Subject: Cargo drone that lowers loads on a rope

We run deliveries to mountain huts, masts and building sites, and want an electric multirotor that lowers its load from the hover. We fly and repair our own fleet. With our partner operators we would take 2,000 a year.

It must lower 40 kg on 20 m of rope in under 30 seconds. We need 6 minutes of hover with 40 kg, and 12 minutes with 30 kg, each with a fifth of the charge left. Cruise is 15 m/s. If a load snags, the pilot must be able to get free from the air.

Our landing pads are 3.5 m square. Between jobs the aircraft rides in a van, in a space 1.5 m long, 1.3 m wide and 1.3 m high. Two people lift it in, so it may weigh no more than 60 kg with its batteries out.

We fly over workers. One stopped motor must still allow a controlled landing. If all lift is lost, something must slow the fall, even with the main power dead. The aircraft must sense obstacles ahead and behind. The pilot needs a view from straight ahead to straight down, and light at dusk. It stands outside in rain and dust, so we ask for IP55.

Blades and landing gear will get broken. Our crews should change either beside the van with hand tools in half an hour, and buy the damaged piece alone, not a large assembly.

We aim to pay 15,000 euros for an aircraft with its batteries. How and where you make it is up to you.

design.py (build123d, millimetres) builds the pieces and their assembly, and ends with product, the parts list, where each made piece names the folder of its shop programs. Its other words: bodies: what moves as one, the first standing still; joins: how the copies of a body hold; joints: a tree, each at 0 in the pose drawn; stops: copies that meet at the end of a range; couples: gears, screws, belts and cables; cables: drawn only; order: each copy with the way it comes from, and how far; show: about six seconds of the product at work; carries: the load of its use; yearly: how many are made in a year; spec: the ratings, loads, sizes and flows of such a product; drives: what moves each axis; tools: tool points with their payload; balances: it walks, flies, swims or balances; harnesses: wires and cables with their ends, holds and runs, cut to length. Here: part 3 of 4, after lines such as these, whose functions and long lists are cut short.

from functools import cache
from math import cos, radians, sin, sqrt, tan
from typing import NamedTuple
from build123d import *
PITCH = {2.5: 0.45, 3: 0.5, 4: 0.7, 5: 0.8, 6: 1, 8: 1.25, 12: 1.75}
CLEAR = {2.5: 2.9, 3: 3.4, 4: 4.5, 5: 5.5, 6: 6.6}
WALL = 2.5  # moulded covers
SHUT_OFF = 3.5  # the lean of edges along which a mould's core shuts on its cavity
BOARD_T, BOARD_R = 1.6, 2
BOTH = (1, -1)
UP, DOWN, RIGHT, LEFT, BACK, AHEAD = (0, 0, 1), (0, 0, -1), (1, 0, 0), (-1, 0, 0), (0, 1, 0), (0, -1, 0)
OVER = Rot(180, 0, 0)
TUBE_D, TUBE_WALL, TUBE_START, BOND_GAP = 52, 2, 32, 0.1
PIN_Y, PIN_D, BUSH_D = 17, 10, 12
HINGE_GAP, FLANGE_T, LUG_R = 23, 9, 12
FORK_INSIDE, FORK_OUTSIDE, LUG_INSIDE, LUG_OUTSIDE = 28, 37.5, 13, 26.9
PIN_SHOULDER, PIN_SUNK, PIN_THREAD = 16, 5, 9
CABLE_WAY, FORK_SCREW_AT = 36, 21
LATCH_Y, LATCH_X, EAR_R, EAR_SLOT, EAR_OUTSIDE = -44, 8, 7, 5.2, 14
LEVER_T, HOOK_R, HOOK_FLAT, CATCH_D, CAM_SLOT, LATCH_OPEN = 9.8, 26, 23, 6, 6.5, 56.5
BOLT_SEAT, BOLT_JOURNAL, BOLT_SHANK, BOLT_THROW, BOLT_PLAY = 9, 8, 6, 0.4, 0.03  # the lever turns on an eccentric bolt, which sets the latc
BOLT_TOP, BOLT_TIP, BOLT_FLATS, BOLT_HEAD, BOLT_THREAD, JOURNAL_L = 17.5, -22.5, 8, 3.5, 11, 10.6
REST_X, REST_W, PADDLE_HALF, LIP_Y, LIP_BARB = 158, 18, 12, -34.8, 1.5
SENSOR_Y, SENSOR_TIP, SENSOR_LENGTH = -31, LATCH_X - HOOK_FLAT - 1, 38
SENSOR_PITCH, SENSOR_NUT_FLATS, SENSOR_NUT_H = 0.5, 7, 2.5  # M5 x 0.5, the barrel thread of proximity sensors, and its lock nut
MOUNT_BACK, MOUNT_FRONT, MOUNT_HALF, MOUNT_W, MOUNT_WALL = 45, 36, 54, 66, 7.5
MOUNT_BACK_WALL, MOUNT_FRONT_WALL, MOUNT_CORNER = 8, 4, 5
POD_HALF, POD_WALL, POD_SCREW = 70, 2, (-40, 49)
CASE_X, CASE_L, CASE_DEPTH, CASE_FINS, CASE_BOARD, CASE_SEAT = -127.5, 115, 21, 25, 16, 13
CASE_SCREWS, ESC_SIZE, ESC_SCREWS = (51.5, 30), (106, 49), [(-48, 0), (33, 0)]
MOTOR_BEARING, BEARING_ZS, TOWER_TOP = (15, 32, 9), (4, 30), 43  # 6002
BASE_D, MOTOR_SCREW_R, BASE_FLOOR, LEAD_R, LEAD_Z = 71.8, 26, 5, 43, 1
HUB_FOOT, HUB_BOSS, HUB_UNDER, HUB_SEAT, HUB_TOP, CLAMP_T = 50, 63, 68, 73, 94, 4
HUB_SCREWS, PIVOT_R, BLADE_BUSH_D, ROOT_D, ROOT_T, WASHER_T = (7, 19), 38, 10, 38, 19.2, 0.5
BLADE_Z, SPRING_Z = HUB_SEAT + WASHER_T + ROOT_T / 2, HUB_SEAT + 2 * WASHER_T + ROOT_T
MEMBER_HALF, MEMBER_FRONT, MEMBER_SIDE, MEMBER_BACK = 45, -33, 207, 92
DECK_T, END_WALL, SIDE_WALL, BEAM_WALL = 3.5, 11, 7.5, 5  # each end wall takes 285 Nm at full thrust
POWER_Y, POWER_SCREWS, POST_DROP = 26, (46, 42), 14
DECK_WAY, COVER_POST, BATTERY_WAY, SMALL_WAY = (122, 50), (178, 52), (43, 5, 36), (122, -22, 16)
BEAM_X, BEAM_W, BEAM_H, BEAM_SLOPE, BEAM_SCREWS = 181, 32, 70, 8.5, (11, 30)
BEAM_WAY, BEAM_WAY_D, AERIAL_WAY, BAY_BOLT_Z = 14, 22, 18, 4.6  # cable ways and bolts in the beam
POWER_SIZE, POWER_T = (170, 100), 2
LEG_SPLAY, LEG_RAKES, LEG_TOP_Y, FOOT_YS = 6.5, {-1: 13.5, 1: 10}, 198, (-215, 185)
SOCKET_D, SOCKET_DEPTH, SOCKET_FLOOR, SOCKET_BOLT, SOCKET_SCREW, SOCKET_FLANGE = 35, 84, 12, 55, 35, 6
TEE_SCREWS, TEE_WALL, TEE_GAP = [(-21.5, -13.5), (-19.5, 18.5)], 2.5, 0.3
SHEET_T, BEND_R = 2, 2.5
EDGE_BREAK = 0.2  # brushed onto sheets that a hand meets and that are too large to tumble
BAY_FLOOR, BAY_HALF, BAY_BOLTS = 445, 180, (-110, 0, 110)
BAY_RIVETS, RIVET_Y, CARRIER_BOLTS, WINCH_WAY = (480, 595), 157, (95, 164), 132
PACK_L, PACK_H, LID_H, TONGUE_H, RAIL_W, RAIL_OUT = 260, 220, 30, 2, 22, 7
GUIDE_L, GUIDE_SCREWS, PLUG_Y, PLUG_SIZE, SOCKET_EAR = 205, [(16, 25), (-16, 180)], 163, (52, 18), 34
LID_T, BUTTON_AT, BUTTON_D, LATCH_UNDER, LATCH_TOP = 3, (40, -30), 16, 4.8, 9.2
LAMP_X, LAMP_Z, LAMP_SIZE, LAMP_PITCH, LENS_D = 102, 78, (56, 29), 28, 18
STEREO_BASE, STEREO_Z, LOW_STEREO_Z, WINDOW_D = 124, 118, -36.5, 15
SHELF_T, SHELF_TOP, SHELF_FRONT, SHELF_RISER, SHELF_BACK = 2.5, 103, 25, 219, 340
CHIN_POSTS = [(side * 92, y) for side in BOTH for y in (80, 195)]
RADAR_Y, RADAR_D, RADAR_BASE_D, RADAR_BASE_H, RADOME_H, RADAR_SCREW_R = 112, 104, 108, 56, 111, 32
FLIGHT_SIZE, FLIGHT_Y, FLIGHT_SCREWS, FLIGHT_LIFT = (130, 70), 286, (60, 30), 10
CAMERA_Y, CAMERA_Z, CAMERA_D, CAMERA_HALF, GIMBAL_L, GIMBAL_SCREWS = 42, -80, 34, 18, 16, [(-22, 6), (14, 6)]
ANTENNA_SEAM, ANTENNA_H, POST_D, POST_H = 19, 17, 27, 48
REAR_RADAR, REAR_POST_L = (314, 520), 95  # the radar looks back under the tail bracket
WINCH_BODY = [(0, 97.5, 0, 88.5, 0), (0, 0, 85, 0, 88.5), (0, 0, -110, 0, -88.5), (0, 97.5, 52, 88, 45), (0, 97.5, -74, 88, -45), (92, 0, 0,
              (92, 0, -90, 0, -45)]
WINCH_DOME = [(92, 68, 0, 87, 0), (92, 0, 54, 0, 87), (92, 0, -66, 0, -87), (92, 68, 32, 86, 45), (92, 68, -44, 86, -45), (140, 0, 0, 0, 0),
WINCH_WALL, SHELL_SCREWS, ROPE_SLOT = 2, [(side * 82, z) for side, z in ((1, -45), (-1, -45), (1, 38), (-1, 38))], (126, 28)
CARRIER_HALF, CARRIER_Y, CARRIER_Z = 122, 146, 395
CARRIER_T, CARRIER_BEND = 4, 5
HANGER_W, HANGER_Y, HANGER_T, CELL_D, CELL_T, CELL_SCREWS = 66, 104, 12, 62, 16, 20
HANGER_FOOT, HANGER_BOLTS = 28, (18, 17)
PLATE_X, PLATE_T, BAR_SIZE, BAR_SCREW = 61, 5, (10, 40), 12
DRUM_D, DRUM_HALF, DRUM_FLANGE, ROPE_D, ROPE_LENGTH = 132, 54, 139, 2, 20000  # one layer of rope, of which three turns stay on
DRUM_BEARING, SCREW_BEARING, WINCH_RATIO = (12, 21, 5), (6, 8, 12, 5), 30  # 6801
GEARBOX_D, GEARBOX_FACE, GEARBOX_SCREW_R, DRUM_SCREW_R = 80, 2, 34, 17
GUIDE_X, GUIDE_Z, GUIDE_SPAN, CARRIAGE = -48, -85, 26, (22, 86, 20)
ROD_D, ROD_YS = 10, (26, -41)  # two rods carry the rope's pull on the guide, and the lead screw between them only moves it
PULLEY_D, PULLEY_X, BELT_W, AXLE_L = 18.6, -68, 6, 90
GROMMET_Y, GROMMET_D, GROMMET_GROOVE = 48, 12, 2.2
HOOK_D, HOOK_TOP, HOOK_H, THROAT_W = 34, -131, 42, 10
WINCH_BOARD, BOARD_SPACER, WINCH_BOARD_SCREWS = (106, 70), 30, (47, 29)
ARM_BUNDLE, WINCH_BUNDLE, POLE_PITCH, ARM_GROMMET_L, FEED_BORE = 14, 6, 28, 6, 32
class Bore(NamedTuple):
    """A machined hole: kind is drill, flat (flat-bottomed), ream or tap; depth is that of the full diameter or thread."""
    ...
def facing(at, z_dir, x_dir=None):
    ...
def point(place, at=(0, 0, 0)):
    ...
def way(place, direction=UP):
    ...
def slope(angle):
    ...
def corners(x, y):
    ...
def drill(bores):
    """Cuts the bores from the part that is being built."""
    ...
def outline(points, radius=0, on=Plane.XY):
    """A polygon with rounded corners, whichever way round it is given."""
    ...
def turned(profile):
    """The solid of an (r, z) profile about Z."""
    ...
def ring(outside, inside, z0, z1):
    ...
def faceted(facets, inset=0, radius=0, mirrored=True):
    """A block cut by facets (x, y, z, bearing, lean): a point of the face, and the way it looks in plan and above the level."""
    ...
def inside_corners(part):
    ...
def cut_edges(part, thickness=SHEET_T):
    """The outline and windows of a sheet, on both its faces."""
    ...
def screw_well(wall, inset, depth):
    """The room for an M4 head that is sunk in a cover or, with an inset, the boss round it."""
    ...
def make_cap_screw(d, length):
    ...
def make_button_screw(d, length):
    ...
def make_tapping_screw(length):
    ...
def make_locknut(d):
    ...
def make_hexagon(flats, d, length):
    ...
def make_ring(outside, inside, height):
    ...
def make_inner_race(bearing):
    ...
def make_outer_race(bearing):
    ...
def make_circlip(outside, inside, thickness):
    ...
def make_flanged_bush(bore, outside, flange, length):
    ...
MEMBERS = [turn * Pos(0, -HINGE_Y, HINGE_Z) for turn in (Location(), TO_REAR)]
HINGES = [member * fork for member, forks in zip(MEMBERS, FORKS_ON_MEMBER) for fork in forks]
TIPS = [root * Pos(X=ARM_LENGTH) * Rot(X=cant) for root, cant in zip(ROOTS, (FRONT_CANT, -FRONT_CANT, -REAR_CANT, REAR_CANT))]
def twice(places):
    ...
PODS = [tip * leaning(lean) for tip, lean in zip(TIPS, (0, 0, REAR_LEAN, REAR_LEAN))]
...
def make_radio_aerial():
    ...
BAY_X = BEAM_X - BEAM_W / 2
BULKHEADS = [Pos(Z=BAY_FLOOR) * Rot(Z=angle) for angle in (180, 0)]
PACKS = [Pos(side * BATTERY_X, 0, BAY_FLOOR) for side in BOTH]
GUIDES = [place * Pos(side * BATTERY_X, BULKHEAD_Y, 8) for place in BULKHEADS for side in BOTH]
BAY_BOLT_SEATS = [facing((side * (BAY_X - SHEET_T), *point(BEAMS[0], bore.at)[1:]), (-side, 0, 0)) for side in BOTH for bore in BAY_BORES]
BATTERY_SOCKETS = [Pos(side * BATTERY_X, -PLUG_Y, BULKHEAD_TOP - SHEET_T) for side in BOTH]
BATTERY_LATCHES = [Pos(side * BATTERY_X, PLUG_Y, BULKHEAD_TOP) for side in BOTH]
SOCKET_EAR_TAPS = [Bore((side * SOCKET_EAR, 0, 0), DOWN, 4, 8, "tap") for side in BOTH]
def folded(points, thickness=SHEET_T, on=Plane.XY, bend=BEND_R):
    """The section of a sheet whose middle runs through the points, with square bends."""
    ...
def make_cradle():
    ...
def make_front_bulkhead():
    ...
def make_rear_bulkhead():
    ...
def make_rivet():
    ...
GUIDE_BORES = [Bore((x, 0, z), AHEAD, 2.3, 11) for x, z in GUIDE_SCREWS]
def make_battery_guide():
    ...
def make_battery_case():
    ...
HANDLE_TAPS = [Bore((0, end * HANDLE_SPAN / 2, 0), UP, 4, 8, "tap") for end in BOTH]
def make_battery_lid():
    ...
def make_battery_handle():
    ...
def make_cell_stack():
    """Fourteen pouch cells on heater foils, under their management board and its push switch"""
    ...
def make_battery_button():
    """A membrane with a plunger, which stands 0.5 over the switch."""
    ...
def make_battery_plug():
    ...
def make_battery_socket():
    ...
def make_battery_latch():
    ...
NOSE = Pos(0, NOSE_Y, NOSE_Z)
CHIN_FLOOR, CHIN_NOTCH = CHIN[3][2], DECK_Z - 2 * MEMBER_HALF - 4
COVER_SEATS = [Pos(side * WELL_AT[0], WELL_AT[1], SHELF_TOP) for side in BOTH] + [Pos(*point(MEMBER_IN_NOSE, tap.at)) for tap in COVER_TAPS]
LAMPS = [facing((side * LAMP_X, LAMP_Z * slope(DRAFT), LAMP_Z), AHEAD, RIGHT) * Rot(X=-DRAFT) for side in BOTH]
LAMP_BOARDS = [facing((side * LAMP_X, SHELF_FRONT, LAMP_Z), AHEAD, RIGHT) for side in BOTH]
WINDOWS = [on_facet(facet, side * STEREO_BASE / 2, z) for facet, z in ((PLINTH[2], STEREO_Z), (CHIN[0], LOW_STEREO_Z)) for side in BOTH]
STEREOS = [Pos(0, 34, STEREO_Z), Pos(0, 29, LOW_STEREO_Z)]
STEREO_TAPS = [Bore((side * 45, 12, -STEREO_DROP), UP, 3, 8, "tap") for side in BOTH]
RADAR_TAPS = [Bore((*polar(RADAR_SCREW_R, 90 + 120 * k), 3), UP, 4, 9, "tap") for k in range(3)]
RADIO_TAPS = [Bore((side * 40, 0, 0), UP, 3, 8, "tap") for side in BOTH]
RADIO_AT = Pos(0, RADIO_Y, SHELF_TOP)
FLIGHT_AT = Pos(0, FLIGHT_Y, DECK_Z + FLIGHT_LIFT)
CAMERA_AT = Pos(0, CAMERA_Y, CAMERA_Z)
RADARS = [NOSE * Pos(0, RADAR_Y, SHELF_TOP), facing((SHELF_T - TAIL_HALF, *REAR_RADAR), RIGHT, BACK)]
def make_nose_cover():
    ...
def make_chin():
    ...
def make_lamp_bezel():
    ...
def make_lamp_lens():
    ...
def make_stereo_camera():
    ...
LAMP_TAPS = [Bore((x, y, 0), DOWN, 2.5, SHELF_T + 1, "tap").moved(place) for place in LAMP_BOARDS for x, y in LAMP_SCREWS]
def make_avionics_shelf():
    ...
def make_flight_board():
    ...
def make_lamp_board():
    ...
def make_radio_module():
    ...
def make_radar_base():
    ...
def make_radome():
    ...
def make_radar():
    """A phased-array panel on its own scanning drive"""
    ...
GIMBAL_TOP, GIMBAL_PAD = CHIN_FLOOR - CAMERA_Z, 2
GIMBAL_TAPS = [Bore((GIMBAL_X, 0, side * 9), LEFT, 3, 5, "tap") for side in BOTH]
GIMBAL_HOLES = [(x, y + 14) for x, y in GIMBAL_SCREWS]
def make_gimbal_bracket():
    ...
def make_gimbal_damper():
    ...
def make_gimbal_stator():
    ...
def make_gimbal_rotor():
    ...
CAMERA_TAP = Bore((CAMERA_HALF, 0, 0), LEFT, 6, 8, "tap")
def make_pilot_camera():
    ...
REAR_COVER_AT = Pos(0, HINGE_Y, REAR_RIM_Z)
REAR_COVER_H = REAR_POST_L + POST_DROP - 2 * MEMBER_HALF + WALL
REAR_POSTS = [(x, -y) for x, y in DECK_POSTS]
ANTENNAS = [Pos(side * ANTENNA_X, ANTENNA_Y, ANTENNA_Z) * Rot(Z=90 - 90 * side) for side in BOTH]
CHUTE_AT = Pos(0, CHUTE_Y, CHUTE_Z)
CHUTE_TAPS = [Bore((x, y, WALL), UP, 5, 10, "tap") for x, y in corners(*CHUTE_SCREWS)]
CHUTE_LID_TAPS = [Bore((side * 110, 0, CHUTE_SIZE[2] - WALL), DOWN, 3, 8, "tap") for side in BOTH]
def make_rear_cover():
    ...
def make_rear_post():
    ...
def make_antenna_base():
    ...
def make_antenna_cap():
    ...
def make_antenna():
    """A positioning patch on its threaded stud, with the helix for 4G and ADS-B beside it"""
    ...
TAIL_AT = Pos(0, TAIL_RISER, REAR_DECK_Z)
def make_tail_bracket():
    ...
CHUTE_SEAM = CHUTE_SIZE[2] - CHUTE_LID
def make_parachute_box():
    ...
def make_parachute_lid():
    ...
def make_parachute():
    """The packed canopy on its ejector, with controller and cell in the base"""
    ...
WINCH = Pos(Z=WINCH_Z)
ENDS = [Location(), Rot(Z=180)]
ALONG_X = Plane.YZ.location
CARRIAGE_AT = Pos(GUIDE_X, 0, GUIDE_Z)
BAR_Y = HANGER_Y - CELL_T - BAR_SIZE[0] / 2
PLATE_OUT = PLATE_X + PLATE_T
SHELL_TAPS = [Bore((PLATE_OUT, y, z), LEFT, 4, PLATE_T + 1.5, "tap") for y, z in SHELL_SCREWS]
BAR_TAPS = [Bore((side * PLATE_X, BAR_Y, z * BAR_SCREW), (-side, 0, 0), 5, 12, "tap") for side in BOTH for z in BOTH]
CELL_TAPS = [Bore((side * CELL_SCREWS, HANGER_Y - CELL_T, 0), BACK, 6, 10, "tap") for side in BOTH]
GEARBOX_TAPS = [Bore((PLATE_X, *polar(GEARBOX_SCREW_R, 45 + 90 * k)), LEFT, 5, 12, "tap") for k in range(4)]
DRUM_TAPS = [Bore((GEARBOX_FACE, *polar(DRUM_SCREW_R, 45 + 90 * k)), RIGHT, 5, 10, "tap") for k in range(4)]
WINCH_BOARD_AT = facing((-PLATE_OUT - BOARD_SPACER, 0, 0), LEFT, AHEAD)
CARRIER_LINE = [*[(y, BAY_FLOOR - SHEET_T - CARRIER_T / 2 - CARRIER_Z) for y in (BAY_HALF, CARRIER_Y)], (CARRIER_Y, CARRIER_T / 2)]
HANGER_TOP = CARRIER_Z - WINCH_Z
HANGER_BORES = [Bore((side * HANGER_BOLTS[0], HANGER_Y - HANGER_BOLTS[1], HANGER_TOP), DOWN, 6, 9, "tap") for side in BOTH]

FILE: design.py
@cache
def winch_skin(inset):
    with BuildPart() as skin:
        for facets, start, radius in ((WINCH_BODY, -20, 5), (WINCH_DOME, 40, 5)):
            both = [*facets, *[(x, -y, z, -bearing, lean) for x, y, z, bearing, lean in facets if y]]
            add(faceted([*both, (start, 0, 0, 180, 0)], inset, radius, mirrored=False))
        fillet(inside_corners(skin.part), WINCH_WALL / 2 + inset)
        with Locations([tap.seat() for tap in SHELL_TAPS]):
            add(screw_well(WINCH_WALL, inset, 40), mode=Mode.SUBTRACT)
    return skin.part


def shell_notches():
    """Openings on the seam, for the load cells, the rope guide and the supply cable."""
    with BuildPart() as notches:
        Cylinder(CELL_D / 2 + 1, 260, rotation=(90, 0, 180))
        with BuildSketch(Plane.YZ):
            with Locations((0, -115)):
                Rectangle(ROPE_SLOT[1] + ROPE_SLOT[0] * slope(SHUT_OFF), 30)
        extrude(amount=ROPE_SLOT[0] / 2, taper=SHUT_OFF)
        with Locations((0, 0, 90)), GridLocations(0, 2 * GROMMET_Y, 1, 2):
            Cylinder(GROMMET_D / 2, 30, rotation=(0, 0, 180))
    return notches.part


@cache
def make_winch_shell():
    with BuildPart() as shell:
        add(winch_skin(0))
        split(bisect_by=Plane.YZ)
        add(winch_skin(WINCH_WALL), mode=Mode.SUBTRACT)
        fillet(inside_corners(shell.part), WINCH_WALL / 2)
        add(shell_notches(), mode=Mode.SUBTRACT)
        drill([Bore(tap.at, RIGHT, CLEAR[4], WINCH_WALL + 1, "flat") for tap in SHELL_TAPS])
    return shell.part


def carrier_cuts():
    with BuildSketch() as cuts:
        with Locations(corners(HANGER_BOLTS[0], HANGER_Y - HANGER_BOLTS[1])):
            Circle(CLEAR[6] / 2)
        RectangleRounded(150, 110, 20)
    return cuts.sketch


@cache
def make_winch_carrier():
    with BuildPart() as carrier:
        extrude(folded(CARRIER_LINE + [(-y, z) for y, z in reversed(CARRIER_LINE)], CARRIER_T, Plane.YZ, CARRIER_BEND), CARRIER_HALF, both=True)
        extrude(carrier_cuts(), CARRIER_T, mode=Mode.SUBTRACT)
        with Locations(corners(*CARRIER_BOLTS)):
            Hole(CLEAR[6] / 2)
        chamfer(cut_edges(carrier.part, CARRIER_T), EDGE_BREAK)
    return carrier.part


HANGER_CELL_BORES = [Bore((0, HANGER_Y + 5, side * 12), AHEAD, CLEAR[6], 5.5) for side in BOTH]


@cache
def hanger_casting():
    face = Plane((0, HANGER_Y, 0), x_dir=LEFT, z_dir=BACK)
    ribs_from, ribs_to = 30, HANGER_TOP - 3
    middle, bay = (ribs_from + ribs_to) / 2, (ribs_to - ribs_from) / 4
    with BuildPart() as hanger:
        with BuildSketch(face):
            Circle(HANGER_W / 2)
            Rectangle(HANGER_W, HANGER_TOP + 0.8, align=(Align.CENTER, Align.MIN))
        extrude(amount=HANGER_T, taper=2)
        with BuildSketch(face.offset(HANGER_T)):
            with Locations((0, middle)):
                RectangleRounded(18, 4 * bay - 3, 3)
                with GridLocations(42, bay, 2, 4):
                    RectangleRounded(18, bay - 3, 3)
        extrude(amount=3.5 - HANGER_T, taper=4, mode=Mode.SUBTRACT)
        with BuildSketch(face.offset(HANGER_T)) as recess:
            Circle(HANGER_W / 2 - 3)
            Rectangle(HANGER_W - 6, 28.5, align=(Align.CENTER, Align.MIN))
            fillet(recess.vertices().group_by(Axis.Y)[-1], 3)
        extrude(amount=5 - HANGER_T, taper=4, mode=Mode.SUBTRACT)
        with BuildSketch(face):
            with Locations((0, HANGER_TOP - 2.7)):
                Rectangle(HANGER_W, 7)
        extrude(amount=-HANGER_FOOT, taper=1)
    return hanger.part


@cache
def make_winch_hanger():
    with BuildPart() as hanger:
        add(hanger_casting())
        split(bisect_by=Plane.XY.offset(HANGER_TOP), keep=Keep.BOTTOM)
        drill(HANGER_BORES + HANGER_CELL_BORES)
    return hanger.part


CELL_HANGER_TAPS = [Bore((0, HANGER_Y, bore.at[2]), AHEAD, 6, 10, "tap") for bore in HANGER_CELL_BORES]


@cache
def make_load_cell():
    with BuildPart() as cell:
        with Locations(Plane.ZX):
            add(turned([(0, HANGER_Y - CELL_T), (CELL_D / 2, HANGER_Y - CELL_T), (CELL_D / 2, HANGER_Y - 2), (19, HANGER_Y - 2), (19, HANGER_Y), (0, HANGER_Y)]))
        drill(CELL_TAPS + CELL_HANGER_TAPS)
    return cell.part


BAR_BORES = [*BAR_TAPS, *[Bore(tap.at, AHEAD, CLEAR[6], BAR_SIZE[0] + 0.5) for tap in CELL_TAPS]]


@cache
def make_winch_bar():
    with BuildPart() as bar:
        with Locations((0, BAR_Y, 0)):
            Box(2 * PLATE_X, *BAR_SIZE)
        drill(BAR_BORES)
    return bar.part


def plate_blank(drive_side):
    """What the laser cuts, in Y and Z."""
    half = [(58, 74), (90, 44), (90, -60), (50, -97)]
    with BuildSketch() as blank:
        add(outline(half + [(-y, z) for y, z in reversed(half)], 6))
        with Locations(corners(BAR_Y, BAR_SCREW)):
            Circle(CLEAR[5] / 2, mode=Mode.SUBTRACT)
        with Locations((0, 57), (0, -58)):
            SlotOverall(70, 18, mode=Mode.SUBTRACT)
        with GridLocations(126, 0, 2, 1):
            SlotOverall(76, 16, rotation=90, mode=Mode.SUBTRACT)
        with Locations((66, 62), (-66, 62), (66, -76)):  # cable ways
            Circle(13, mode=Mode.SUBTRACT)
        if drive_side:
            Circle(25.1, mode=Mode.SUBTRACT)
            with Locations([tap.at[1:] for tap in GEARBOX_TAPS]):
                Circle(CLEAR[5] / 2, mode=Mode.SUBTRACT)
    return blank.sketch


def plate_bores(drive_side):
    bores = [*[Bore((y, z, PLATE_T), DOWN, 4, PLATE_T + 1.5, "tap") for y, z in SHELL_SCREWS],
             Bore((-GUIDE_SPAN, GUIDE_Z, PLATE_T), DOWN, SCREW_BEARING[1], PLATE_T + 1, "ream"),
             *[Bore((y, GUIDE_Z, PLATE_T), DOWN, ROD_D - 0.02, PLATE_T + 1, "ream") for y in ROD_YS]]
    if not drive_side:
        bores += [Bore((0, 0, PLATE_T), DOWN, DRUM_BEARING[1] - 0.01, PLATE_T + 1, "ream"),
                  *[Bore((y, z, PLATE_T), DOWN, 3, PLATE_T + 1, "tap") for y, z in corners(*WINCH_BOARD_SCREWS)]]
    return bores


def winch_plate(drive_side):
    with BuildPart() as plate:
        extrude(plate_blank(drive_side), PLATE_T)
        drill(plate_bores(drive_side))
    return plate.part


@cache
def make_drive_plate():
    return winch_plate(True)


@cache
def make_bearing_plate():
    return winch_plate(False)


DRUM_BORES = [Bore((0, 0, GEARBOX_FACE), DOWN, DRUM_BEARING[0] - 0.03, 24, "ream"),
              *[Bore((*tap.at[1:], GEARBOX_FACE), DOWN, CLEAR[5], 2 * GEARBOX_FACE + 0.5) for tap in DRUM_TAPS],
              Bore((0, DRUM_D / 2, DRUM_HALF - 2), AHEAD, 3, 4)]  # the rope is knotted behind this hole


@cache
def drum_casting():
    r, end = DRUM_FLANGE / 2, DRUM_HALF + 3
    half = [(r + 1.1, 0), (r + 0.3, end), (DRUM_D / 2 - 2.5, end), (DRUM_D / 2 - 3.3, GEARBOX_FACE + 0.5), (DRUM_D / 2 - 3.8, GEARBOX_FACE)]
    return turned([(5, 0), (5.1, GEARBOX_FACE), *reversed(half), *[(u, -v) for u, v in half[1:]], (11, -GEARBOX_FACE), (10, -GEARBOX_FACE - 1), (9.2, -20), (5.5, -20)])


@cache
def make_drum():
    with BuildPart() as drum:
        add(drum_casting())
        Cylinder(DRUM_FLANGE / 2, 4 * DRUM_HALF, mode=Mode.INTERSECT)
        add(ring(DRUM_FLANGE + 2, DRUM_D, -DRUM_HALF, DRUM_HALF), mode=Mode.SUBTRACT)
        drill(DRUM_BORES)
    return drum.part


@cache
def make_gearbox():
    with BuildPart() as gearbox:
        with Locations(Plane.YZ):
            add(turned([(24.05, 6), (34, 6), (GEARBOX_D / 2, 18), (GEARBOX_D / 2, PLATE_X), (25, PLATE_X), (25, PLATE_X + 3), (10.05, PLATE_X + 3), (10.05, 22),
                        (24.05, 22)]))
        drill(GEARBOX_TAPS)
    return gearbox.part

@cache
def make_gearbox_output():
    with BuildPart() as output:
        with Locations(Plane.YZ.offset(GEARBOX_FACE)):
            add(turned([(0, 0), (24, 0), (24, 19.95), (10.05, 19.95), (10.05, 14.95), (0, 14.95)]))
        drill(DRUM_TAPS)
    return output.part


@cache
def make_winch_stator():
    """A flat motor with the power-off brake on its back."""
    with BuildPart() as stator:
        with Locations(Plane.YZ.offset(PLATE_OUT)):
            add(turned([(4.05, 0), (41, 0), (41, 5), (28, 5), (28, 46), (23, 46), (23, 66), (0, 66), (0, 60), (4.05, 60), (4.05, 42), (16.3, 42), (16.3, 8), (4.05, 8)]))
        drill([Bore((PLATE_OUT, *tap.at[1:]), RIGHT, CLEAR[5], 5, "flat") for tap in GEARBOX_TAPS])
    return stator.part


@cache
def make_winch_rotor():
    return turned([(0, -20), (4, -20), (4, 8.1), (16, 8.1), (16, 41.9), (4, 41.9), (4, 59), (0, 59)])


@cache
def make_winch_board():
    return bare_board(WINCH_BOARD, corners(*WINCH_BOARD_SCREWS), 3.2)


@cache
def make_pulley(bore):
    r = PULLEY_D / 2
    return turned([(bore / 2, 0), (r + 2, 0), (r + 2, 1), (r, 1), (r, BELT_W + 2), (r + 2, BELT_W + 2), (r + 2, BELT_W + 3), (bore / 2, BELT_W + 3)])


@cache
def make_belt():
    with BuildPart() as belt:
        with BuildSketch():
            SlotCenterPoint((-GUIDE_SPAN / 2, GUIDE_Z / 2), (0, 0), PULLEY_D + 2.6)
            SlotCenterPoint((-GUIDE_SPAN / 2, GUIDE_Z / 2), (0, 0), PULLEY_D, mode=Mode.SUBTRACT)
        extrude(amount=BELT_W)
    return belt.part


@cache
def make_lead_screw():
    end, shoulder, r = PULLEY_X - BELT_W - 3, PLATE_X - 1.1, SCREW_BEARING[0] / 2 - 0.02
    return turned([(0, end), (r, end), (r, -shoulder), (4, -shoulder), (4, shoulder), (r, shoulder), (r, PLATE_OUT), (0, PLATE_OUT)])


CARRIAGE_Y = sum(ROD_YS) / 2
CARRIAGE_BORES = [Bore((-CARRIAGE[0] / 2, -GUIDE_SPAN, 0), RIGHT, 13.97, CARRIAGE[0] + 1, "ream"),
                  *[Bore((-CARRIAGE[0] / 2, y, 0), RIGHT, ROD_D + 0.1, CARRIAGE[0] + 1) for y in ROD_YS],
                  Bore((0, 0, CARRIAGE[2] / 2), DOWN, 12, CARRIAGE[2] + 4, "tap")]


@cache
def make_rope_carriage():
    with BuildPart() as carriage:
        with Locations((0, CARRIAGE_Y)):
            Box(*CARRIAGE)
        drill(CARRIAGE_BORES)
    return carriage.part


@cache
def make_rope_cutter():
    """A ceramic rope eye with the hot wire in it, which ends in the hook's docking cone."""
    top, end = CARRIAGE[2] / 2, HOOK_TOP - GUIDE_Z + 0.5
    return turned([(4.5, top), (6, top), (6, -top), (12, -top), (12, -26.5), (27, -26.5), (27, -29), (17, end), (2, end), (2, top - 5)])


HOOK_PROFILE = [(HOOK_D / 2 - 4, 0), (HOOK_D / 2, -4), (HOOK_D / 2, 2 - HOOK_H), (HOOK_D / 2 - 2, -HOOK_H)]
HOOK_THROAT = [(-HOOK_D / 2 - 6, -13), (0, -20), (0, -28)]
HOOK_BORES = [Bore((0, 0, 0), DOWN, 3, 17)]


@cache
def make_hook_weight():
    with BuildPart() as hook:
        add(turned([(0, 0), *HOOK_PROFILE, (0, -HOOK_H)]))
        with BuildSketch(Plane.YZ):
            for a, b in zip(HOOK_THROAT, HOOK_THROAT[1:]):
                SlotCenterPoint((-(a[0] + b[0]) / 2, (a[1] + b[1]) / 2), (-b[0], b[1]), THROAT_W)
        extrude(amount=HOOK_D, both=True, mode=Mode.SUBTRACT)
        drill(HOOK_BORES)
    return hook.part


# ---- Wiring


@cache
def make_grommet(hole, bore, wall, lips):
    """With one lip and a barb, or with two lips; blind where the bore is 0."""
    r, lip = hole / 2, hole / 2 + 2
    back = [(lip, wall), (lip, wall + 1.5), (bore / 2, wall + 1.5)] if lips == 2 else [(r, wall - 3), (r + 0.3, wall - 3), (r, wall), (bore / 2, wall)]
    return turned([(bore / 2, -1.5), (lip, -1.5), (lip, 0), (r, 0), (r, wall), *back])


ARM_GROMMETS = [place * facing((x, 0, 0), LEFT) for root, pod in zip(HINGES, PODS) for place, x in ((root, TUBE_START), (pod, MOUNT_BACK_WALL - MOUNT_BACK))]
BEAM_GROMMETS = [beam * facing((0, end * (BEAM_HALF + BEAM_WALL), -BEAM_WAY), (0, -end, 0)) for beam in BEAMS for end in (-1, 1)]
FEED_GROMMETS = [MEMBERS[0] * bore.exit(0) for bore in FEED_BORES[:2]]
WINCH_GROMMETS = [Pos(0, -WINCH_WAY, BAY_FLOOR - GROMMET_GROOVE), *[WINCH * Pos(0, side * GROMMET_Y, WINCH_BODY[1][2] - GROMMET_GROOVE) for side in BOTH]]


if __name__ == "__main__":
    assembly = Compound(children=[
        *[at * make_hinge_fork() for at in HINGES],  # Hinge fork
        *[at * tap.seat(END_WALL) * make_cap_screw(6, 20) for at in HINGES for tap in FORK_TAPS],  # Fork screw
        *[at * Pos(Z=FORK_INSIDE) * make_flanged_bush(PIN_D, BUSH_D, 18, 9) for at in PINS],  # Hinge bush
        *[at * Pos(-LATCH_X, LATCH_Y, -EAR_OUTSIDE) * make_ring(CATCH_D, 0, 2 * EAR_OUTSIDE) for at in HINGES],  # Catch pin
        *[at * facing((SENSOR_TIP, SENSOR_Y, 0), LEFT) * make_lock_sensor() for at in HINGES],  # Lock sensor
        *[at * SENSOR_TAP.exit(FLANGE_T) * make_hexagon(SENSOR_NUT_FLATS, SENSOR_TAP.d, SENSOR_NUT_H) for at in HINGES],  # Sensor nut
        *[at * make_root_sleeve() for at in HINGES],  # Root sleeve
        *[at * Pos(Z=LUG_OUTSIDE - PIN_SUNK) * make_hinge_pin() for at in PINS],  # Hinge pin
        *[at * Pos(Z=LEVER_T / 2 - EAR_SLOT) * make_latch_lever() for at in LATCHES],  # Latch lever
        *[at * Pos(Z=EAR_SLOT - 0.55) * make_ring(16, 8.4, 0.5) for at in LATCHES],  # Lever spring
        *[at * Pos(LATCH_X, BOLT_Y) * make_lever_bolt() for at in HINGES],  # Lever bolt
        *[at * LEVER_BORES[1].exit(2 * EAR_OUTSIDE - 1) * make_locknut(6) for at in HINGES],  # Lever nut
        *[at * Plane.YZ.offset(REST_X).location * make_lever_rest() for at in HINGES],  # Lever rest
        HINGES[0] * make_arm_tube(0),  # Front right tube-1
        HINGES[1] * make_arm_tube(1),  # Front left tube-1
        HINGES[2] * make_arm_tube(2),  # Rear right tube-1
        HINGES[3] * make_arm_tube(3),  # Rear left tube-1
        *[at * tap.seat() * make_button_screw(4, 6) for at in HINGES for tap in ROOT_TAPS],  # Root screw
        *[at * make_front_tip_sleeve() for at in TIPS[:2]],  # Front tip sleeve
        *[at * make_rear_tip_sleeve() for at in TIPS[2:]],  # Rear tip sleeve
        *[at * tap.seat() * make_button_screw(4, 6) for at in TIPS for tap in TIP_TAPS],  # Tip screw
        *[at * make_motor_mount() for at in PODS],  # Motor mount
        *[at * tap.seat(MOUNT_BACK_WALL) * make_cap_screw(5, 18) for at in PODS for tap in MOUNT_TAPS],  # Mount screw
        *[at * make_pod_shell() for at in twice(PODS)],  # Pod shell
        *[at * tap.seat(POD_WALL) * make_button_screw(4, 10) for at in twice(PODS) for tap in POD_TAPS],  # Pod screw
        *[at * make_controller_case() for at in CASES],  # Controller case
        *[at * Pos(x, y, CASE_SEAT) * make_cap_screw(3, 20) for at in CASES for x, y in corners(*CASE_SCREWS)],  # Case screw
        *[at * Pos(9, 0, CASE_BOARD) * make_thermal_pad() for at in CASES],  # Thermal pad
        *[at * make_controller_board() for at in CONTROLLERS],  # Controller board
        *[at * tap.seat(BOARD_T) * make_button_screw(3, 6) for at in CASES for tap in ESC_TAPS],  # Controller screw
        *[at * make_motor_base() for at in MOTORS],  # Motor base
        *[at * Pos(x, y, BASE_FLOOR) * make_cap_screw(5, 12) for at in MOTORS for x, y in MOTOR_SCREWS],  # Motor screw
        *[at * make_stator() for at in MOTORS],  # Stator
        *[at * Pos(Z=z) * make_outer_race(MOTOR_BEARING) for at in MOTORS for z in BEARING_ZS],  # Motor bearing outer
        *[at * Pos(Z=z) * make_inner_race(MOTOR_BEARING) for at in MOTORS for z in BEARING_ZS],  # Motor bearing inner
        *[at * Pos(Z=SPACER_Z) * make_bearing_spacer() for at in MOTORS],  # Bearing spacer
        *[at * Pos(Z=SPACER_Z) * make_shaft_spacer() for at in MOTORS],  # Shaft spacer
        *[at * Pos(Z=BEARING_TOP) * make_circlip(RING_GROOVE[0], 27.5, 1.2) for at in MOTORS],  # Retaining ring
        *[at * Pos(Z=BEARING_ZS[0] - 1) * make_circlip(19, CLIP_GROOVE[0], 1) for at in ROTORS],  # Shaft circlip
        *[at * make_motor_shaft() for at in ROTORS],  # Motor shaft
        *[at * make_rotor_cap() for at in ROTORS],  # Rotor cap
        *[at * make_magnet_ring() for at in ROTORS],  # Magnet ring
        *[at * make_cooling_disc() for at in ROTORS],  # Cooling disc
        *[at * make_propeller_hub() for at in ROTORS],  # Propeller hub
        *[at * Pos(Z=HUB_TOP) * make_hub_clamp() for at in ROTORS],  # Hub clamp
        *[at * Pos(x, y, HUB_TOP + CLAMP_T) * make_cap_screw(4, 50) for at in ROTORS for x, y in corners(*HUB_SCREWS)],  # Hub screw
        *[at * Pos(Z=HUB_TOP + CLAMP_T) * make_button_screw(6, 35) for at in PIVOTS],  # Blade bolt
        *[at * Pos(Z=SPRING_Z) * make_blade_spring() for at in PIVOTS],  # Blade spring
        *[at * Pos(Z=HUB_SEAT) * make_ring(BLADE_BUSH_D, 6.1, HUB_TOP - HUB_SEAT) for at in PIVOTS],  # Blade bush
        *[at * Pos(Z=z) * make_friction_washer() for at in PIVOTS for z in (HUB_SEAT, BLADE_Z + ROOT_T / 2)],  # Friction washer
        *[at * make_anticlockwise_blade() for spin, at in BLADES if spin > 0],  # Anticlockwise blade
        *[at * make_clockwise_blade() for spin, at in BLADES if spin < 0],  # Clockwise blade
        MEMBERS[0] * make_front_member(),  # Front member-1
        MEMBERS[1] * make_rear_member(),  # Rear member-1
        *[at * make_side_beam() for at in BEAMS],  # Side beam
        *[at * tap.seat(BEAM_WALL) * make_button_screw(5, 14) for end in (0, 4) for at in BEAMS for tap in BEAM_TAPS[end:end + 4]],  # Beam screw
        POWER_AT * make_power_board(),  # Power board-1
        *[MEMBERS[0] * tap.exit(POST_DROP + POWER_T) * make_button_screw(4, 8) for tap in DECK_TAPS],  # Power board screw
        SOCKETS[0] * make_front_right_socket(),  # Front right socket-1
        SOCKETS[1] * make_front_left_socket(),  # Front left socket-1
        SOCKETS[2] * make_rear_right_socket(),  # Rear right socket-1
        SOCKETS[3] * make_rear_left_socket(),  # Rear left socket-1
        *[socket_seat(k) * tap.seat(SOCKET_FLANGE) * make_cap_screw(5, 14) for k in range(4) for tap in SOCKET_TAPS],  # Socket screw
        *[at * make_leg() for at in LEGS],  # Leg
        *[at * LEG_BOLT.seat() * make_button_screw(5, 40) for at in SOCKETS],  # Leg bolt
        *[at * LEG_BOLT.exit(LEG_GRIP) * make_locknut(5) for at in SOCKETS],  # Leg nut
        *[at * facing((y, 0, 0), RIGHT) * make_foot() for at in LEGS for y in FOOT_YS],  # Foot
        BRACES[0] * make_front_brace(),  # Front brace-1
        BRACES[1] * make_rear_brace(),  # Rear brace-1
        *[at * make_tee_front() for at in TEES],  # Tee front
        *[at * make_tee_back() for at in TEES],  # Tee back
        *[at * Pos(x, y, 4) * make_button_screw(4, 16) for at in TEES for x, y in TEE_SCREWS],  # Tee screw
        *[at * Pos(x, y, -4) * OVER * make_locknut(4) for at in TEES for x, y in TEE_SCREWS],  # Tee nut
        *[at * make_aerial_case() for at in AERIALS],  # Aerial case
        *[at * make_radio_aerial() for at in AERIALS],  # Radio aerial
        Pos(Z=BAY_FLOOR) * make_cradle(),  # Cradle-1
        *[at * make_button_screw(4, 40) for at in BAY_BOLT_SEATS],  # Cradle bolt
        *[at * Pos(Z=-BEAM_W - SHEET_T) * OVER * make_locknut(4) for at in BAY_BOLT_SEATS],  # Cradle nut
        BULKHEADS[0] * make_front_bulkhead(),  # Front bulkhead-1
        BULKHEADS[1] * make_rear_bulkhead(),  # Rear bulkhead-1
        *[facing((side * BAY_X, end * RIVET_Y, z), (side, 0, 0)) * make_rivet() for side in BOTH for end in BOTH for z in BAY_RIVETS],  # Bay rivet
        *[at * make_battery_guide() for at in GUIDES],  # Battery guide
        *[at * bore.seat(SHEET_T) * make_tapping_screw(9.5) for at in GUIDES for bore in GUIDE_BORES],  # Guide screw
        *[at * make_battery_socket() for at in BATTERY_SOCKETS],  # Battery socket
        *[at * tap.seat(SHEET_T) * make_button_screw(4, 8) for at in BATTERY_SOCKETS for tap in SOCKET_EAR_TAPS],  # Battery socket screw
        *[at * make_battery_latch() for at in BATTERY_LATCHES],  # Battery latch
        *[at * Pos(Z=LATCH_TOP) * make_ring(10, 5.3, 0.5) for at in BATTERY_LATCHES],  # Latch spring
        *[at * Pos(Z=LATCH_TOP + 0.5) * make_button_screw(5, 20) for at in BATTERY_LATCHES],  # Latch screw
        *[at * Pos(Z=-SHEET_T) * OVER * make_locknut(5) for at in BATTERY_LATCHES],  # Latch nut
        *[at * make_battery_case() for at in PACKS],  # Battery case
        *[at * Pos(Z=WALL) * make_cell_stack() for at in PACKS],  # Cell stack
        *[at * Pos(Z=PACK_H) * make_battery_lid() for at in PACKS],  # Battery lid
        *[at * Pos(0, -PLUG_Y, PACK_H) * make_battery_plug() for at in PACKS],  # Battery plug
        *[at * Pos(*BUTTON_AT, PACK_H + LID_H) * make_battery_button() for at in PACKS],  # Battery button
        *[at * Pos(Z=PACK_H + LID_H) * make_battery_handle() for at in PACKS],  # Battery handle
        *[at * Pos(Z=PACK_H + LID_H) * tap.seat(LID_T) * make_button_screw(4, 10) for at in PACKS for tap in HANDLE_TAPS],  # Handle screw
        NOSE * make_nose_cover(),  # Nose cover-1
        *[NOSE * at * Pos(Z=WALL) * make_button_screw(4, 10) for at in COVER_SEATS],  # Cover screw
        *[NOSE * at * Pos(Z=-SHELF_T) * OVER * turned([(2, -0.9), (2.7, -0.9), (2.7, 0), (3.95, 0), (3.95, 2), (2, 2)]) for at in COVER_SEATS[:2]],  # Cover nut
        NOSE * make_chin(),  # Chin-1
        *[NOSE * Pos(x, y, CHIN_FLOOR + WALL) * make_hexagon(8, 4, SHELF_TOP - SHELF_T - CHIN_FLOOR - WALL) for x, y in CHIN_POSTS],  # Chin post
        *[NOSE * Pos(x, y, SHELF_TOP) * make_button_screw(4, 10) for x, y in CHIN_POSTS],  # Post screw
        *[NOSE * Pos(x, y, CHIN_FLOOR) * OVER * make_button_screw(4, 10) for x, y in CHIN_POSTS],  # Chin screw
        *[NOSE * at * make_lamp_bezel() for at in LAMPS],  # Lamp bezel
        *[NOSE * at * Pos(X=side * LAMP_PITCH / 2) * make_lamp_lens() for at in LAMPS for side in BOTH],  # Lamp lens
        *[NOSE * at * make_lamp_board() for at in LAMP_BOARDS],  # Lamp board
        *[NOSE * tap.seat(BOARD_T) * make_button_screw(2.5, 5) for tap in LAMP_TAPS],  # Lamp screw
        *[NOSE * at * make_ring(WINDOW_D, 0, 1) for at in WINDOWS],  # Camera window
        *[NOSE * at * make_stereo_camera() for at in STEREOS],  # Stereo camera
        *[NOSE * at * tap.seat(WALL) * make_button_screw(3, 8) for at in STEREOS for tap in STEREO_TAPS],  # Stereo screw
        NOSE * make_avionics_shelf(),  # Avionics shelf-1
        *[at * tap.seat(SHELF_T) * make_button_screw(4, 8) for at in MEMBERS for tap in DECK_TAPS],  # Deck screw
        NOSE * FLIGHT_AT * make_flight_board(),  # Flight board-1
        *[NOSE * FLIGHT_AT * Pos(x, y, -FLIGHT_LIFT) * make_ring(4.2, 3, FLIGHT_LIFT) for x, y in corners(*FLIGHT_SCREWS)],  # Board standoff
        *[NOSE * FLIGHT_AT * Pos(x, y, BOARD_T) * make_button_screw(3, 8) for x, y in corners(*FLIGHT_SCREWS)],  # Flight board screw
        NOSE * RADIO_AT * make_radio_module(),  # Radio module-1
        *[NOSE * RADIO_AT * tap.seat(SHELF_T) * make_button_screw(3, 8) for tap in RADIO_TAPS],  # Radio screw
        *[at * make_radar_base() for at in RADARS],  # Radar base
        *[at * Pos(Z=RADAR_BASE_H) * make_radome() for at in RADARS],  # Radome
        *[at * make_radar() for at in RADARS],  # Radar
        *[at * tap.seat(3 + SHELF_T) * make_button_screw(4, 12) for at in RADARS for tap in RADAR_TAPS],  # Radar screw
        NOSE * CAMERA_AT * make_gimbal_bracket(),  # Gimbal bracket-1
        NOSE * CAMERA_AT * Pos(Z=GIMBAL_TOP - GIMBAL_PAD) * make_gimbal_damper(),  # Gimbal damper-1
        *[NOSE * CAMERA_AT * Pos(x, y, GIMBAL_TOP - GIMBAL_PAD - SHEET_T) * OVER * make_button_screw(4, 12) for x, y in GIMBAL_HOLES],  # Gimbal bolt
        *[NOSE * CAMERA_AT * Pos(x, y, GIMBAL_TOP + WALL) * make_locknut(4) for x, y in GIMBAL_HOLES],  # Gimbal nut
        NOSE * CAMERA_AT * make_gimbal_stator(),  # Gimbal stator-1
        NOSE * CAMERA_AT * make_gimbal_rotor(),  # Gimbal rotor-1
        *[NOSE * CAMERA_AT * tap.seat(SHEET_T) * make_button_screw(3, 6) for tap in GIMBAL_TAPS],  # Gimbal screw
        NOSE * CAMERA_AT * make_pilot_camera(),  # Pilot camera-1
        REAR_COVER_AT * make_rear_cover(),  # Rear cover-1
        *[REAR_COVER_AT * Pos(x, y, POST_DROP - 2 * MEMBER_HALF) * make_rear_post() for x, y in REAR_POSTS],  # Rear post
        *[REAR_COVER_AT * Pos(x, y, REAR_COVER_H) * make_button_screw(4, 10) for x, y in REAR_POSTS],  # Rear cover screw
        *[at * make_antenna_base() for at in ANTENNAS],  # Antenna base
        *[at * Pos(Z=ANTENNA_SEAM) * make_antenna_cap() for at in ANTENNAS],  # Antenna cap
        *[at * make_antenna() for at in ANTENNAS],  # Antenna
        *[at * Pos(Z=-WALL) * OVER * make_hexagon(18, 12, 6) for at in ANTENNAS],  # Antenna nut
        TAIL_AT * make_tail_bracket(),  # Tail bracket-1
        CHUTE_AT * Pos(Z=CHUTE_SEAM) * make_parachute_box(),  # Parachute box-1
        CHUTE_AT * Pos(Z=CHUTE_SEAM) * make_parachute_lid(),  # Parachute lid-1
        CHUTE_AT * make_parachute(),  # Parachute-1
        *[CHUTE_AT * tap.seat(WALL + SHELF_T) * make_cap_screw(5, 14) for tap in CHUTE_TAPS],  # Parachute screw
        *[CHUTE_AT * tap.seat(WALL) * make_button_screw(3, 8) for tap in CHUTE_LID_TAPS],  # Shear screw
        Pos(Z=CARRIER_Z) * make_winch_carrier(),  # Winch carrier-1
        *[Pos(x, y, BAY_FLOOR - SHEET_T - CARRIER_T) * OVER * make_button_screw(6, 18) for x, y in corners(*CARRIER_BOLTS)],  # Carrier bolt
        *[Pos(x, y, BAY_FLOOR + SHEET_T) * make_locknut(6) for x, y in corners(*CARRIER_BOLTS)],  # Carrier nut
        *[WINCH * end * make_winch_hanger() for end in ENDS],  # Winch hanger
        *[WINCH * end * bore.seat(CARRIER_T) * make_button_screw(6, 12) for end in ENDS for bore in HANGER_BORES],  # Hanger screw
        *[WINCH * end * bore.seat() * make_cap_screw(6, 14) for end in ENDS for bore in HANGER_CELL_BORES],  # Outer cell screw
        *[WINCH * end * make_load_cell() for end in ENDS],  # Load cell
        *[WINCH * end * tap.seat(BAR_SIZE[0]) * make_button_screw(6, 18) for end in ENDS for tap in CELL_TAPS],  # Inner cell screw
        *[WINCH * end * make_winch_bar() for end in ENDS],  # Winch bar
        *[WINCH * facing((side * PLATE_OUT, y, z), (side, 0, 0)) * make_cap_screw(5, 14) for side in BOTH for y, z in corners(BAR_Y, BAR_SCREW)],  # Bar screw
        WINCH * Pos(X=PLATE_X) * ALONG_X * make_drive_plate(),  # Drive plate-1
        WINCH * Pos(X=-PLATE_OUT) * ALONG_X * make_bearing_plate(),  # Bearing plate-1
        *[WINCH * end * make_winch_shell() for end in ENDS],  # Winch shell
        *[WINCH * end * tap.seat(WINCH_WALL) * make_button_screw(4, 8) for end in ENDS for tap in SHELL_TAPS],  # Winch shell screw
        WINCH * ALONG_X * make_drum(),  # Drum-1
        WINCH * Pos(X=GUIDE_X) * ALONG_X * make_ring(DRUM_D + 2 * ROPE_D, DRUM_D, DRUM_HALF - GUIDE_X),  # Rope-1
        *[WINCH * tap.seat(2 * GEARBOX_FACE) * make_cap_screw(5, 12) for tap in DRUM_TAPS],  # Drum screw
        WINCH * Pos(X=-AXLE_L) * ALONG_X * make_ring(DRUM_BEARING[0], 0, AXLE_L),  # Drum axle-1
        WINCH * Pos(X=-AXLE_L - 3) * ALONG_X * make_ring(6, 0, 3),  # Encoder magnet-1
        WINCH * Pos(X=-PLATE_OUT) * ALONG_X * make_outer_race(DRUM_BEARING),  # Drum bearing outer-1

        WINCH * Pos(X=-PLATE_OUT) * ALONG_X * make_inner_race(DRUM_BEARING),  # Drum bearing inner-1
        WINCH * WINCH_BOARD_AT * make_winch_board(),  # Winch board-1
        *[WINCH * WINCH_BOARD_AT * Pos(x, y, -BOARD_SPACER) * make_hexagon(5.5, 3, BOARD_SPACER) for x, y in corners(*WINCH_BOARD_SCREWS)],  # Board spacer
        *[WINCH * WINCH_BOARD_AT * Pos(x, y, BOARD_T) * make_cap_screw(3, 35) for x, y in corners(*WINCH_BOARD_SCREWS)],  # Winch board screw
        WINCH * make_gearbox(),  # Gearbox-1
        WINCH * make_gearbox_output(),  # Gearbox output-1
        WINCH * Pos(X=17) * ALONG_X * make_ring(20, 8, 46),  # Gearbox input-1
        WINCH * make_winch_stator(),  # Winch stator-1
        WINCH * Pos(X=PLATE_OUT) * ALONG_X * make_winch_rotor(),  # Winch rotor-1
        *[WINCH * tap.seat(PLATE_T + 5) * make_cap_screw(5, 20) for tap in GEARBOX_TAPS],  # Gearbox screw
        WINCH * facing((PULLEY_X, 0, 0), LEFT) * make_pulley(DRUM_BEARING[0] - 0.03),  # Drum pulley-1
        WINCH * facing((PULLEY_X, -GUIDE_SPAN, GUIDE_Z), LEFT) * make_pulley(SCREW_BEARING[0] - 0.07),  # Screw pulley-1
        WINCH * Pos(X=PULLEY_X - BELT_W - 1.5) * ALONG_X * make_belt(),  # Belt-1
        WINCH * Pos(0, -GUIDE_SPAN, GUIDE_Z) * ALONG_X * make_lead_screw(),  # Lead screw-1
        WINCH * CARRIAGE_AT * Pos(-CARRIAGE[0] / 2, -GUIDE_SPAN) * ALONG_X * make_ring(14, 8.06, CARRIAGE[0]),  # Lead nut-1
        *[WINCH * facing((side * PLATE_X, -GUIDE_SPAN, GUIDE_Z), (side, 0, 0)) * make_flanged_bush(*SCREW_BEARING) for side in BOTH],  # Screw bush
        *[WINCH * Pos(-PLATE_OUT, y, GUIDE_Z) * ALONG_X * make_ring(ROD_D, 0, 2 * PLATE_OUT) for y in ROD_YS],  # Guide rod
        WINCH * CARRIAGE_AT * make_rope_carriage(),  # Rope carriage-1
        WINCH * CARRIAGE_AT * make_rope_cutter(),  # Rope cutter-1
        WINCH * Pos(GUIDE_X, 0, HOOK_TOP) * make_hook_weight(),  # Hook weight-1
        *[at * make_grommet(CABLE_WAY, ARM_BUNDLE, ARM_GROMMET_L, 1) for at in ARM_GROMMETS],  # Arm grommet
        *[at * make_grommet(BEAM_WAY_D, ARM_BUNDLE, BEAM_WALL, 1) for at in BEAM_GROMMETS],  # Beam grommet
        *[at * make_grommet(BATTERY_WAY[2], FEED_BORE, BEAM_WALL, 2) for at in FEED_GROMMETS],  # Feed grommet
        *[at * make_grommet(GROMMET_D, WINCH_BUNDLE, GROMMET_GROOVE, 2) for at in WINCH_GROMMETS[:2]],  # Winch grommet
        WINCH_GROMMETS[2] * make_grommet(GROMMET_D, 0, GROMMET_GROOVE, 2),  # Blind grommet-1
    ])


def made(material, finish, *names, **more):
    return {name: {"folder": name.lower().replace(" ", "_"), "material": material, "finish": finish, **more} for name in names}


def standard(**kinds):
    return {name.replace("_", " "): {"bought": kind} for name, kind in kinds.items()}


def bought(name, kind, material, finish, grams, tapped=(), **more):
    threads = [{"male": False, "d": b.d, "pitch": PITCH[b.d], "from": b.at, "to": b.exit(b.depth).position} for b in tapped]
    return {name: {"bought": kind, "material": material, "finish": finish, "grams": grams, **({"threads": threads} if threads else {}), **more}}


def lot(name, count, group=0):
    """The names of the copies in one group, where a piece is used in groups of count."""
    return [f"{name}-{group * count + k + 1}" for k in range(count)]


def put(copies, direction, travel, place=Location()):
    return {"put": [copies] if isinstance(copies, str) else copies, "from": way(place, direction), "travel": travel}


def aside(name, *steps):
    return {"group": name, "steps": list(steps)}


def hinge(name, on, place, **more):
    return {"name": name, "type": "hinge", "on": on, "moves": name, "at": point(place), "axis": way(place), **more}


BLACK, GREY, DARK_GREY = "#1b1b1c plastic", "#8f918d plastic", "#4b4d4e plastic"
BLACK_METAL, GREY_METAL, DARK_METAL = "#1e1e1f paint", "#8f918d paint", "#4b4d4e paint"


ARMS = ["front right", "front left", "rear right", "rear left"]
ROTOR_NAMES = [f"{arm} {level} rotor" for arm in ARMS for level in ("upper", "lower")]
MEMBER_COPIES = ["Front member-1", "Rear member-1"]
TUBES = [f"{arm.capitalize()} tube-1" for arm in ARMS]
LEG_SOCKETS = [f"{arm.capitalize()} socket-1" for arm in ARMS]
TIP_SLEEVES = lot("Front tip sleeve", 2) + lot("Rear tip sleeve", 2)
BLADE_COPIES = [name for m, spin in enumerate(SPINS) for name in lot("Anticlockwise blade" if spin > 0 else "Clockwise blade", 2, SPINS[:m].count(spin))]
BLADE_NAMES = [f"{rotor} blade {k}" for rotor in ROTOR_NAMES for k in (1, 2)]

LIFT_MOTOR = "frameless outrunner motor, 100 x 33 stator, 36N42P, 48 rpm/V, 52 V 4000 W"
WINCH_MOTOR = "brushless servo motor 48 V 400 W 3500 rpm with power-off brake"
WINCH_GEARBOX = "planetary gearbox 30:1, 80 mm, flange output, 40 Nm"
GIMBAL_MOTOR = "gimbal motor 2204 12 V 3 W with magnetic encoder and CAN driver"
LEAD_SCREW = "lead screw Tr8x2 left-hand with nut and machined ends"

PIECES = {
    **made("aluminium A356", GREY_METAL, "Front member", "Rear member"),  # heat treated to T6
    **made("aluminium A380", BLACK_METAL, "Controller case", "Winch hanger", "Tee front", "Tee back", *[name[:-2] for name in LEG_SOCKETS]),
    **made("aluminium A380", DARK_METAL, "Radar base"),
    **made("aluminium A380", "aluminium", "Motor base", "Drum"),
    **made("aluminium A380", BLACK_METAL, "Rotor cap"),
    **made("aluminium 6061-T6", GREY_METAL, "Side beam"),
    **made("aluminium 7075-T6", "black anodised", "Hinge fork", "Root sleeve", "Latch lever", "Propeller hub", "Hub clamp"),
    **made("aluminium 6061-T6", "black anodised", "Front tip sleeve", "Rear tip sleeve", "Motor mount", "Leg", "Front brace", "Rear brace", "Battery handle"),
    **made("aluminium 6061-T6", "aluminium", "Bearing spacer", "Shaft spacer", "Winch bar", "Drive plate", "Bearing plate", "Rope carriage"),
    **made("aluminium 5052-H32", "black anodised", "Cradle", "Front bulkhead", "Rear bulkhead", "Avionics shelf", "Gimbal bracket", "Tail bracket", "Winch carrier"),
    **made("stainless steel 303", "stainless steel", "Motor shaft"),
    **made("stainless steel 303", "stainless steel", "Lever bolt",
           threads=[{"male": True, "d": BOLT_SHANK, "pitch": PITCH[BOLT_SHANK], "from": [0, 0, BOLT_TIP + BOLT_THREAD], "to": [0, 0, BOLT_TIP]}]),
    **made("free-cutting steel 11SMnPb30", BLACK_METAL, "Hook weight"),
    **made("PA6-GF30", BLACK, "Anticlockwise blade", "Clockwise blade"),
    **made("PA6-GF30", BLACK, "Cooling disc", "Battery latch"),
    **made("PA6", BLACK, "Battery guide"),
    **made("ASA", BLACK, "Pod shell", "Chin", "Winch shell", "Aerial case", "Antenna base", "Antenna cap"),
    **made("ASA", GREY, "Nose cover", "Rear cover", "Radome", "Parachute box", "Parachute lid"),
    **made("PC", BLACK, "Lamp bezel"),
    **made("PC-ABS V0", DARK_GREY, "Battery case", "Battery lid"),
    **made("rubber EPDM", "black rubber", "Foot", "Lever rest", "Gimbal damper"),
    **made("FR4", "green", "Controller board", "Power board", "Flight board", "Lamp board", "Winch board"),  # coated against rain, the controllers potted
    # Screws that have no locknut carry a locking patch
    **standard(
        Fork_screw="ISO4762 M6x20", Outer_cell_screw="ISO4762 M6x14", Mount_screw="ISO4762 M5x18", Motor_screw="ISO4762 M5x12", Drum_screw="ISO4762 M5x12",
               Beam_screw="ISO7380 M5x14",
        Socket_screw="ISO4762 M5x14", Parachute_screw="ISO4762 M5x14", Bar_screw="ISO4762 M5x14", Gearbox_screw="ISO4762 M5x20", Hub_screw="ISO4762 M4x50",
               Case_screw="ISO4762 M3x20",
        Winch_board_screw="ISO4762 M3x35", Blade_bolt="ISO7380 M6x35", Carrier_bolt="ISO7380 M6x18", Hanger_screw="ISO7380 M6x12",
               Inner_cell_screw="ISO7380 M6x18",
        Leg_bolt="ISO7380 M5x40", Cradle_bolt="ISO7380 M4x40", Latch_screw="ISO7380 M5x20", Root_screw="ISO7380 M4x6", Tip_screw="ISO7380 M4x6",
               Pod_screw="ISO7380 M4x10",
        Power_board_screw="ISO7380 M4x8", Tee_screw="ISO7380 M4x16", Battery_socket_screw="ISO7380 M4x8", Handle_screw="ISO7380 M4x10", Cover_screw="ISO7380 M4x10",
               Post_screw="ISO7380 M4x10",
        Chin_screw="ISO7380 M4x10", Deck_screw="ISO7380 M4x8", Radar_screw="ISO7380 M4x12", Gimbal_bolt="ISO7380 M4x12", Rear_cover_screw="ISO7380 M4x10",
               Winch_shell_screw="ISO7380 M4x8",
        Controller_screw="ISO7380 M3x6", Lamp_screw="ISO7380 M2.5x5", Stereo_screw="ISO7380 M3x8", Flight_board_screw="ISO7380 M3x8", Radio_screw="ISO7380 M3x8",
               Gimbal_screw="ISO7380 M3x6",
        Guide_screw="TAPPING 2.9x9.5", Lever_nut="ISO7040 M6", Carrier_nut="ISO7040 M6", Leg_nut="ISO7040 M5", Cradle_nut="ISO10511 M4", Latch_nut="ISO7040 M5",
        Tee_nut="ISO10511 M4", Gimbal_nut="ISO10511 M4", Antenna_nut="ISO4035 M12x1", Cover_nut="CLINCH M4", Board_standoff="STANDOFF M3x10", Bay_rivet="RIVET 4x4",
        Lever_spring="DIN137 M8", Catch_pin="ISO2338 6x28", Drum_axle="ISO2338 12x90", Encoder_magnet="MAGNET 6x3",
        Motor_bearing_outer="BEARING 6002", Motor_bearing_inner="BEARING 6002", Drum_bearing_outer="BEARING 6801", Drum_bearing_inner="BEARING 6801"),
    **{name: spec for tube in TUBES for name, spec in bought(tube[:-2], "roll-wrapped carbon tube 52 x 48, cut and drilled", "carbon fibre", BLACK, 315).items()},
    **bought("Hinge bush", "lined bronze flanged bush 10 x 12 x 10", "bronze", "bronze", 4),
    **bought("Hinge pin", "low-head shoulder screw 10 x 16, M8, hardened and ground", "stainless steel 420", "stainless steel", 19,
             threads=[{"male": True, "d": 8, "pitch": PITCH[8], "from": [0, 0, 0], "to": [0, 0, -PIN_THREAD]}]),
    **bought("Lock sensor", "inductive proximity sensor M5 x 0.5, 12 V, NPN, 2 mm on all metals", "stainless steel", "stainless steel", 4,
             threads=[{"male": True, "d": 5, "pitch": SENSOR_PITCH, "from": [0, 0, SENSOR_LENGTH - 4], "to": [0, 0, 2]}]),
    **bought("Sensor nut", "lock nut M5 x 0.5, sold with the proximity sensor", "stainless steel", "stainless steel", 0.5,
             threads=[{"male": False, "d": 5, "pitch": SENSOR_PITCH, "from": [0, 0, 0], "to": [0, 0, SENSOR_NUT_H]}]),
    **bought("Thermal pad", "self-adhesive thermal gap pad 36 x 44 x 2.5", "silicone", "grey rubber", 10),
    **bought("Stator", LIFT_MOTOR, "electrical steel", "copper", 900),
    **bought("Magnet ring", LIFT_MOTOR, "steel", "#2c2c2d paint", 455),
    **bought("Retaining ring", "circlip DIN 472 32 x 1.2", "spring steel", "blackened steel", 2.2, flexible=True),
    **bought("Shaft circlip", "circlip DIN 471 15 x 1", "spring steel", "blackened steel", 0.7, flexible=True),
    **bought("Blade bush", "ground spacer bush 6 x 10 x 21", "stainless steel", "stainless steel", 8),
    **bought("Friction washer", "polymer thrust washer 10 x 30 x 0.5", "acetal (POM)", BLACK, 0.4),
    **bought("Blade spring", "disc spring DIN 2093 C 20 x 10.2 x 0.5, free height 1.15", "stainless spring steel 301", "stainless steel", 0.9, flexible=True),
    **bought("Radio aerial", "dipole antenna 2.4 and 5.8 GHz, potted, with coax lead", "plastic", BLACK, 22),
    **bought("Cell stack", "lithium pouch cells 14S1P 52.2 V 38 Ah with protection board, push switch, 400 A fuse, heater and thermistor", "lithium cells", "aluminium",
             10300),
    **bought("Battery button", "sealing boot for a push switch, 16 mm", "silicone", "black rubber", 1, flexible=True),
    **bought("Battery plug", "blade power plug, 2 poles, 60 V 300 A", "PA6-GF30", BLACK, 70),
    **bought("Battery socket", "blade power socket, 2 poles, 60 V 300 A", "PA6-GF30", BLACK, 95, SOCKET_EAR_TAPS),
    **bought("Latch spring", "wave spring washer 5.3 x 10, free height 1.2, 25 N at 0.5", "spring steel", "stainless steel", 0.1, flexible=True),
    **bought("Chin post", "hexagon spacer M4 x 152", "aluminium", "aluminium", 20,
             [Bore((0, 0, 0), UP, 4, 12), Bore((0, 0, SHELF_TOP - SHELF_T - CHIN_FLOOR - WALL), DOWN, 4, 12)]),
    **bought("Rear post", "hexagon spacer M4 x 95, male and female", "aluminium", "aluminium", 13,
             threads=[{"male": True, "d": 4, "pitch": PITCH[4], "from": [0, 0, 0], "to": [0, 0, -6]},
                      {"male": False, "d": 4, "pitch": PITCH[4], "from": [0, 0, REAR_POST_L], "to": [0, 0, REAR_POST_L - 12]}]),
    **bought("Board spacer", "hexagon spacer 3 x 30", "PA6", BLACK, 1),
    **bought("Lamp lens", "LED collimator lens 18 mm", "acrylic", "#d8c7a0 plastic", 3),
    **bought("Camera window", "cover glass 15 x 1", "glass", "#202226 plastic", 0.5),
    **bought("Stereo camera", "stereo camera module, 124 mm base, 12 V 3 W", "aluminium", BLACK, 70, STEREO_TAPS),
    **bought("Radio module", "video link, 4G and RTK receiver module, 12 V 12 W", "aluminium", "aluminium", 130, RADIO_TAPS),
    **bought("Radar", "scanning phased-array radar 24 GHz, 12 V 12 W", "aluminium", DARK_GREY, 380, RADAR_TAPS),
    **bought("Gimbal stator", GIMBAL_MOTOR, "aluminium", BLACK_METAL, 18, GIMBAL_TAPS),
    **bought("Gimbal rotor", GIMBAL_MOTOR, "aluminium", DARK_METAL, 12,
             threads=[{"male": True, "d": 6, "pitch": PITCH[6], "from": [CAMERA_HALF, 0, 0], "to": [CAMERA_HALF - 6, 0, 0]}]),
    **bought("Pilot camera", "sealed FPV camera 1920 x 1440, 12 V 2 W", "aluminium", BLACK, 40, [CAMERA_TAP]),
    **bought("Antenna", "GNSS and 4G antenna, stud mount", "plastic", "green plastic", 60,
             threads=[{"male": True, "d": 12, "pitch": 1, "from": [0, 0, 2], "to": [0, 0, -12]}]),
    **bought("Parachute", "parachute 22 m2 with ejector, controller, alarm and backup cell, 12 V", "nylon", "#d0581e plastic", 1550, CHUTE_TAPS + CHUTE_LID_TAPS),
    **bought("Shear screw", "nylon shear screw M3 x 8", "PA6", GREY, 0.1, threads=[{"male": True, "d": 3, "pitch": PITCH[3], "from": [0, 0, 0], "to": [0, 0, -8]}]),
    **bought("Load cell", "flange shear load cell 50 kg with amplifier, 3.3 V", "aluminium", BLACK_METAL, 100, CELL_TAPS + CELL_HANGER_TAPS),
    **bought("Rope", "braided UHMWPE rope 2 mm x 21.5 m, wound", "rope", "grey fabric", 59),
    **bought("Gearbox", WINCH_GEARBOX, "aluminium", "aluminium", 430, GEARBOX_TAPS),
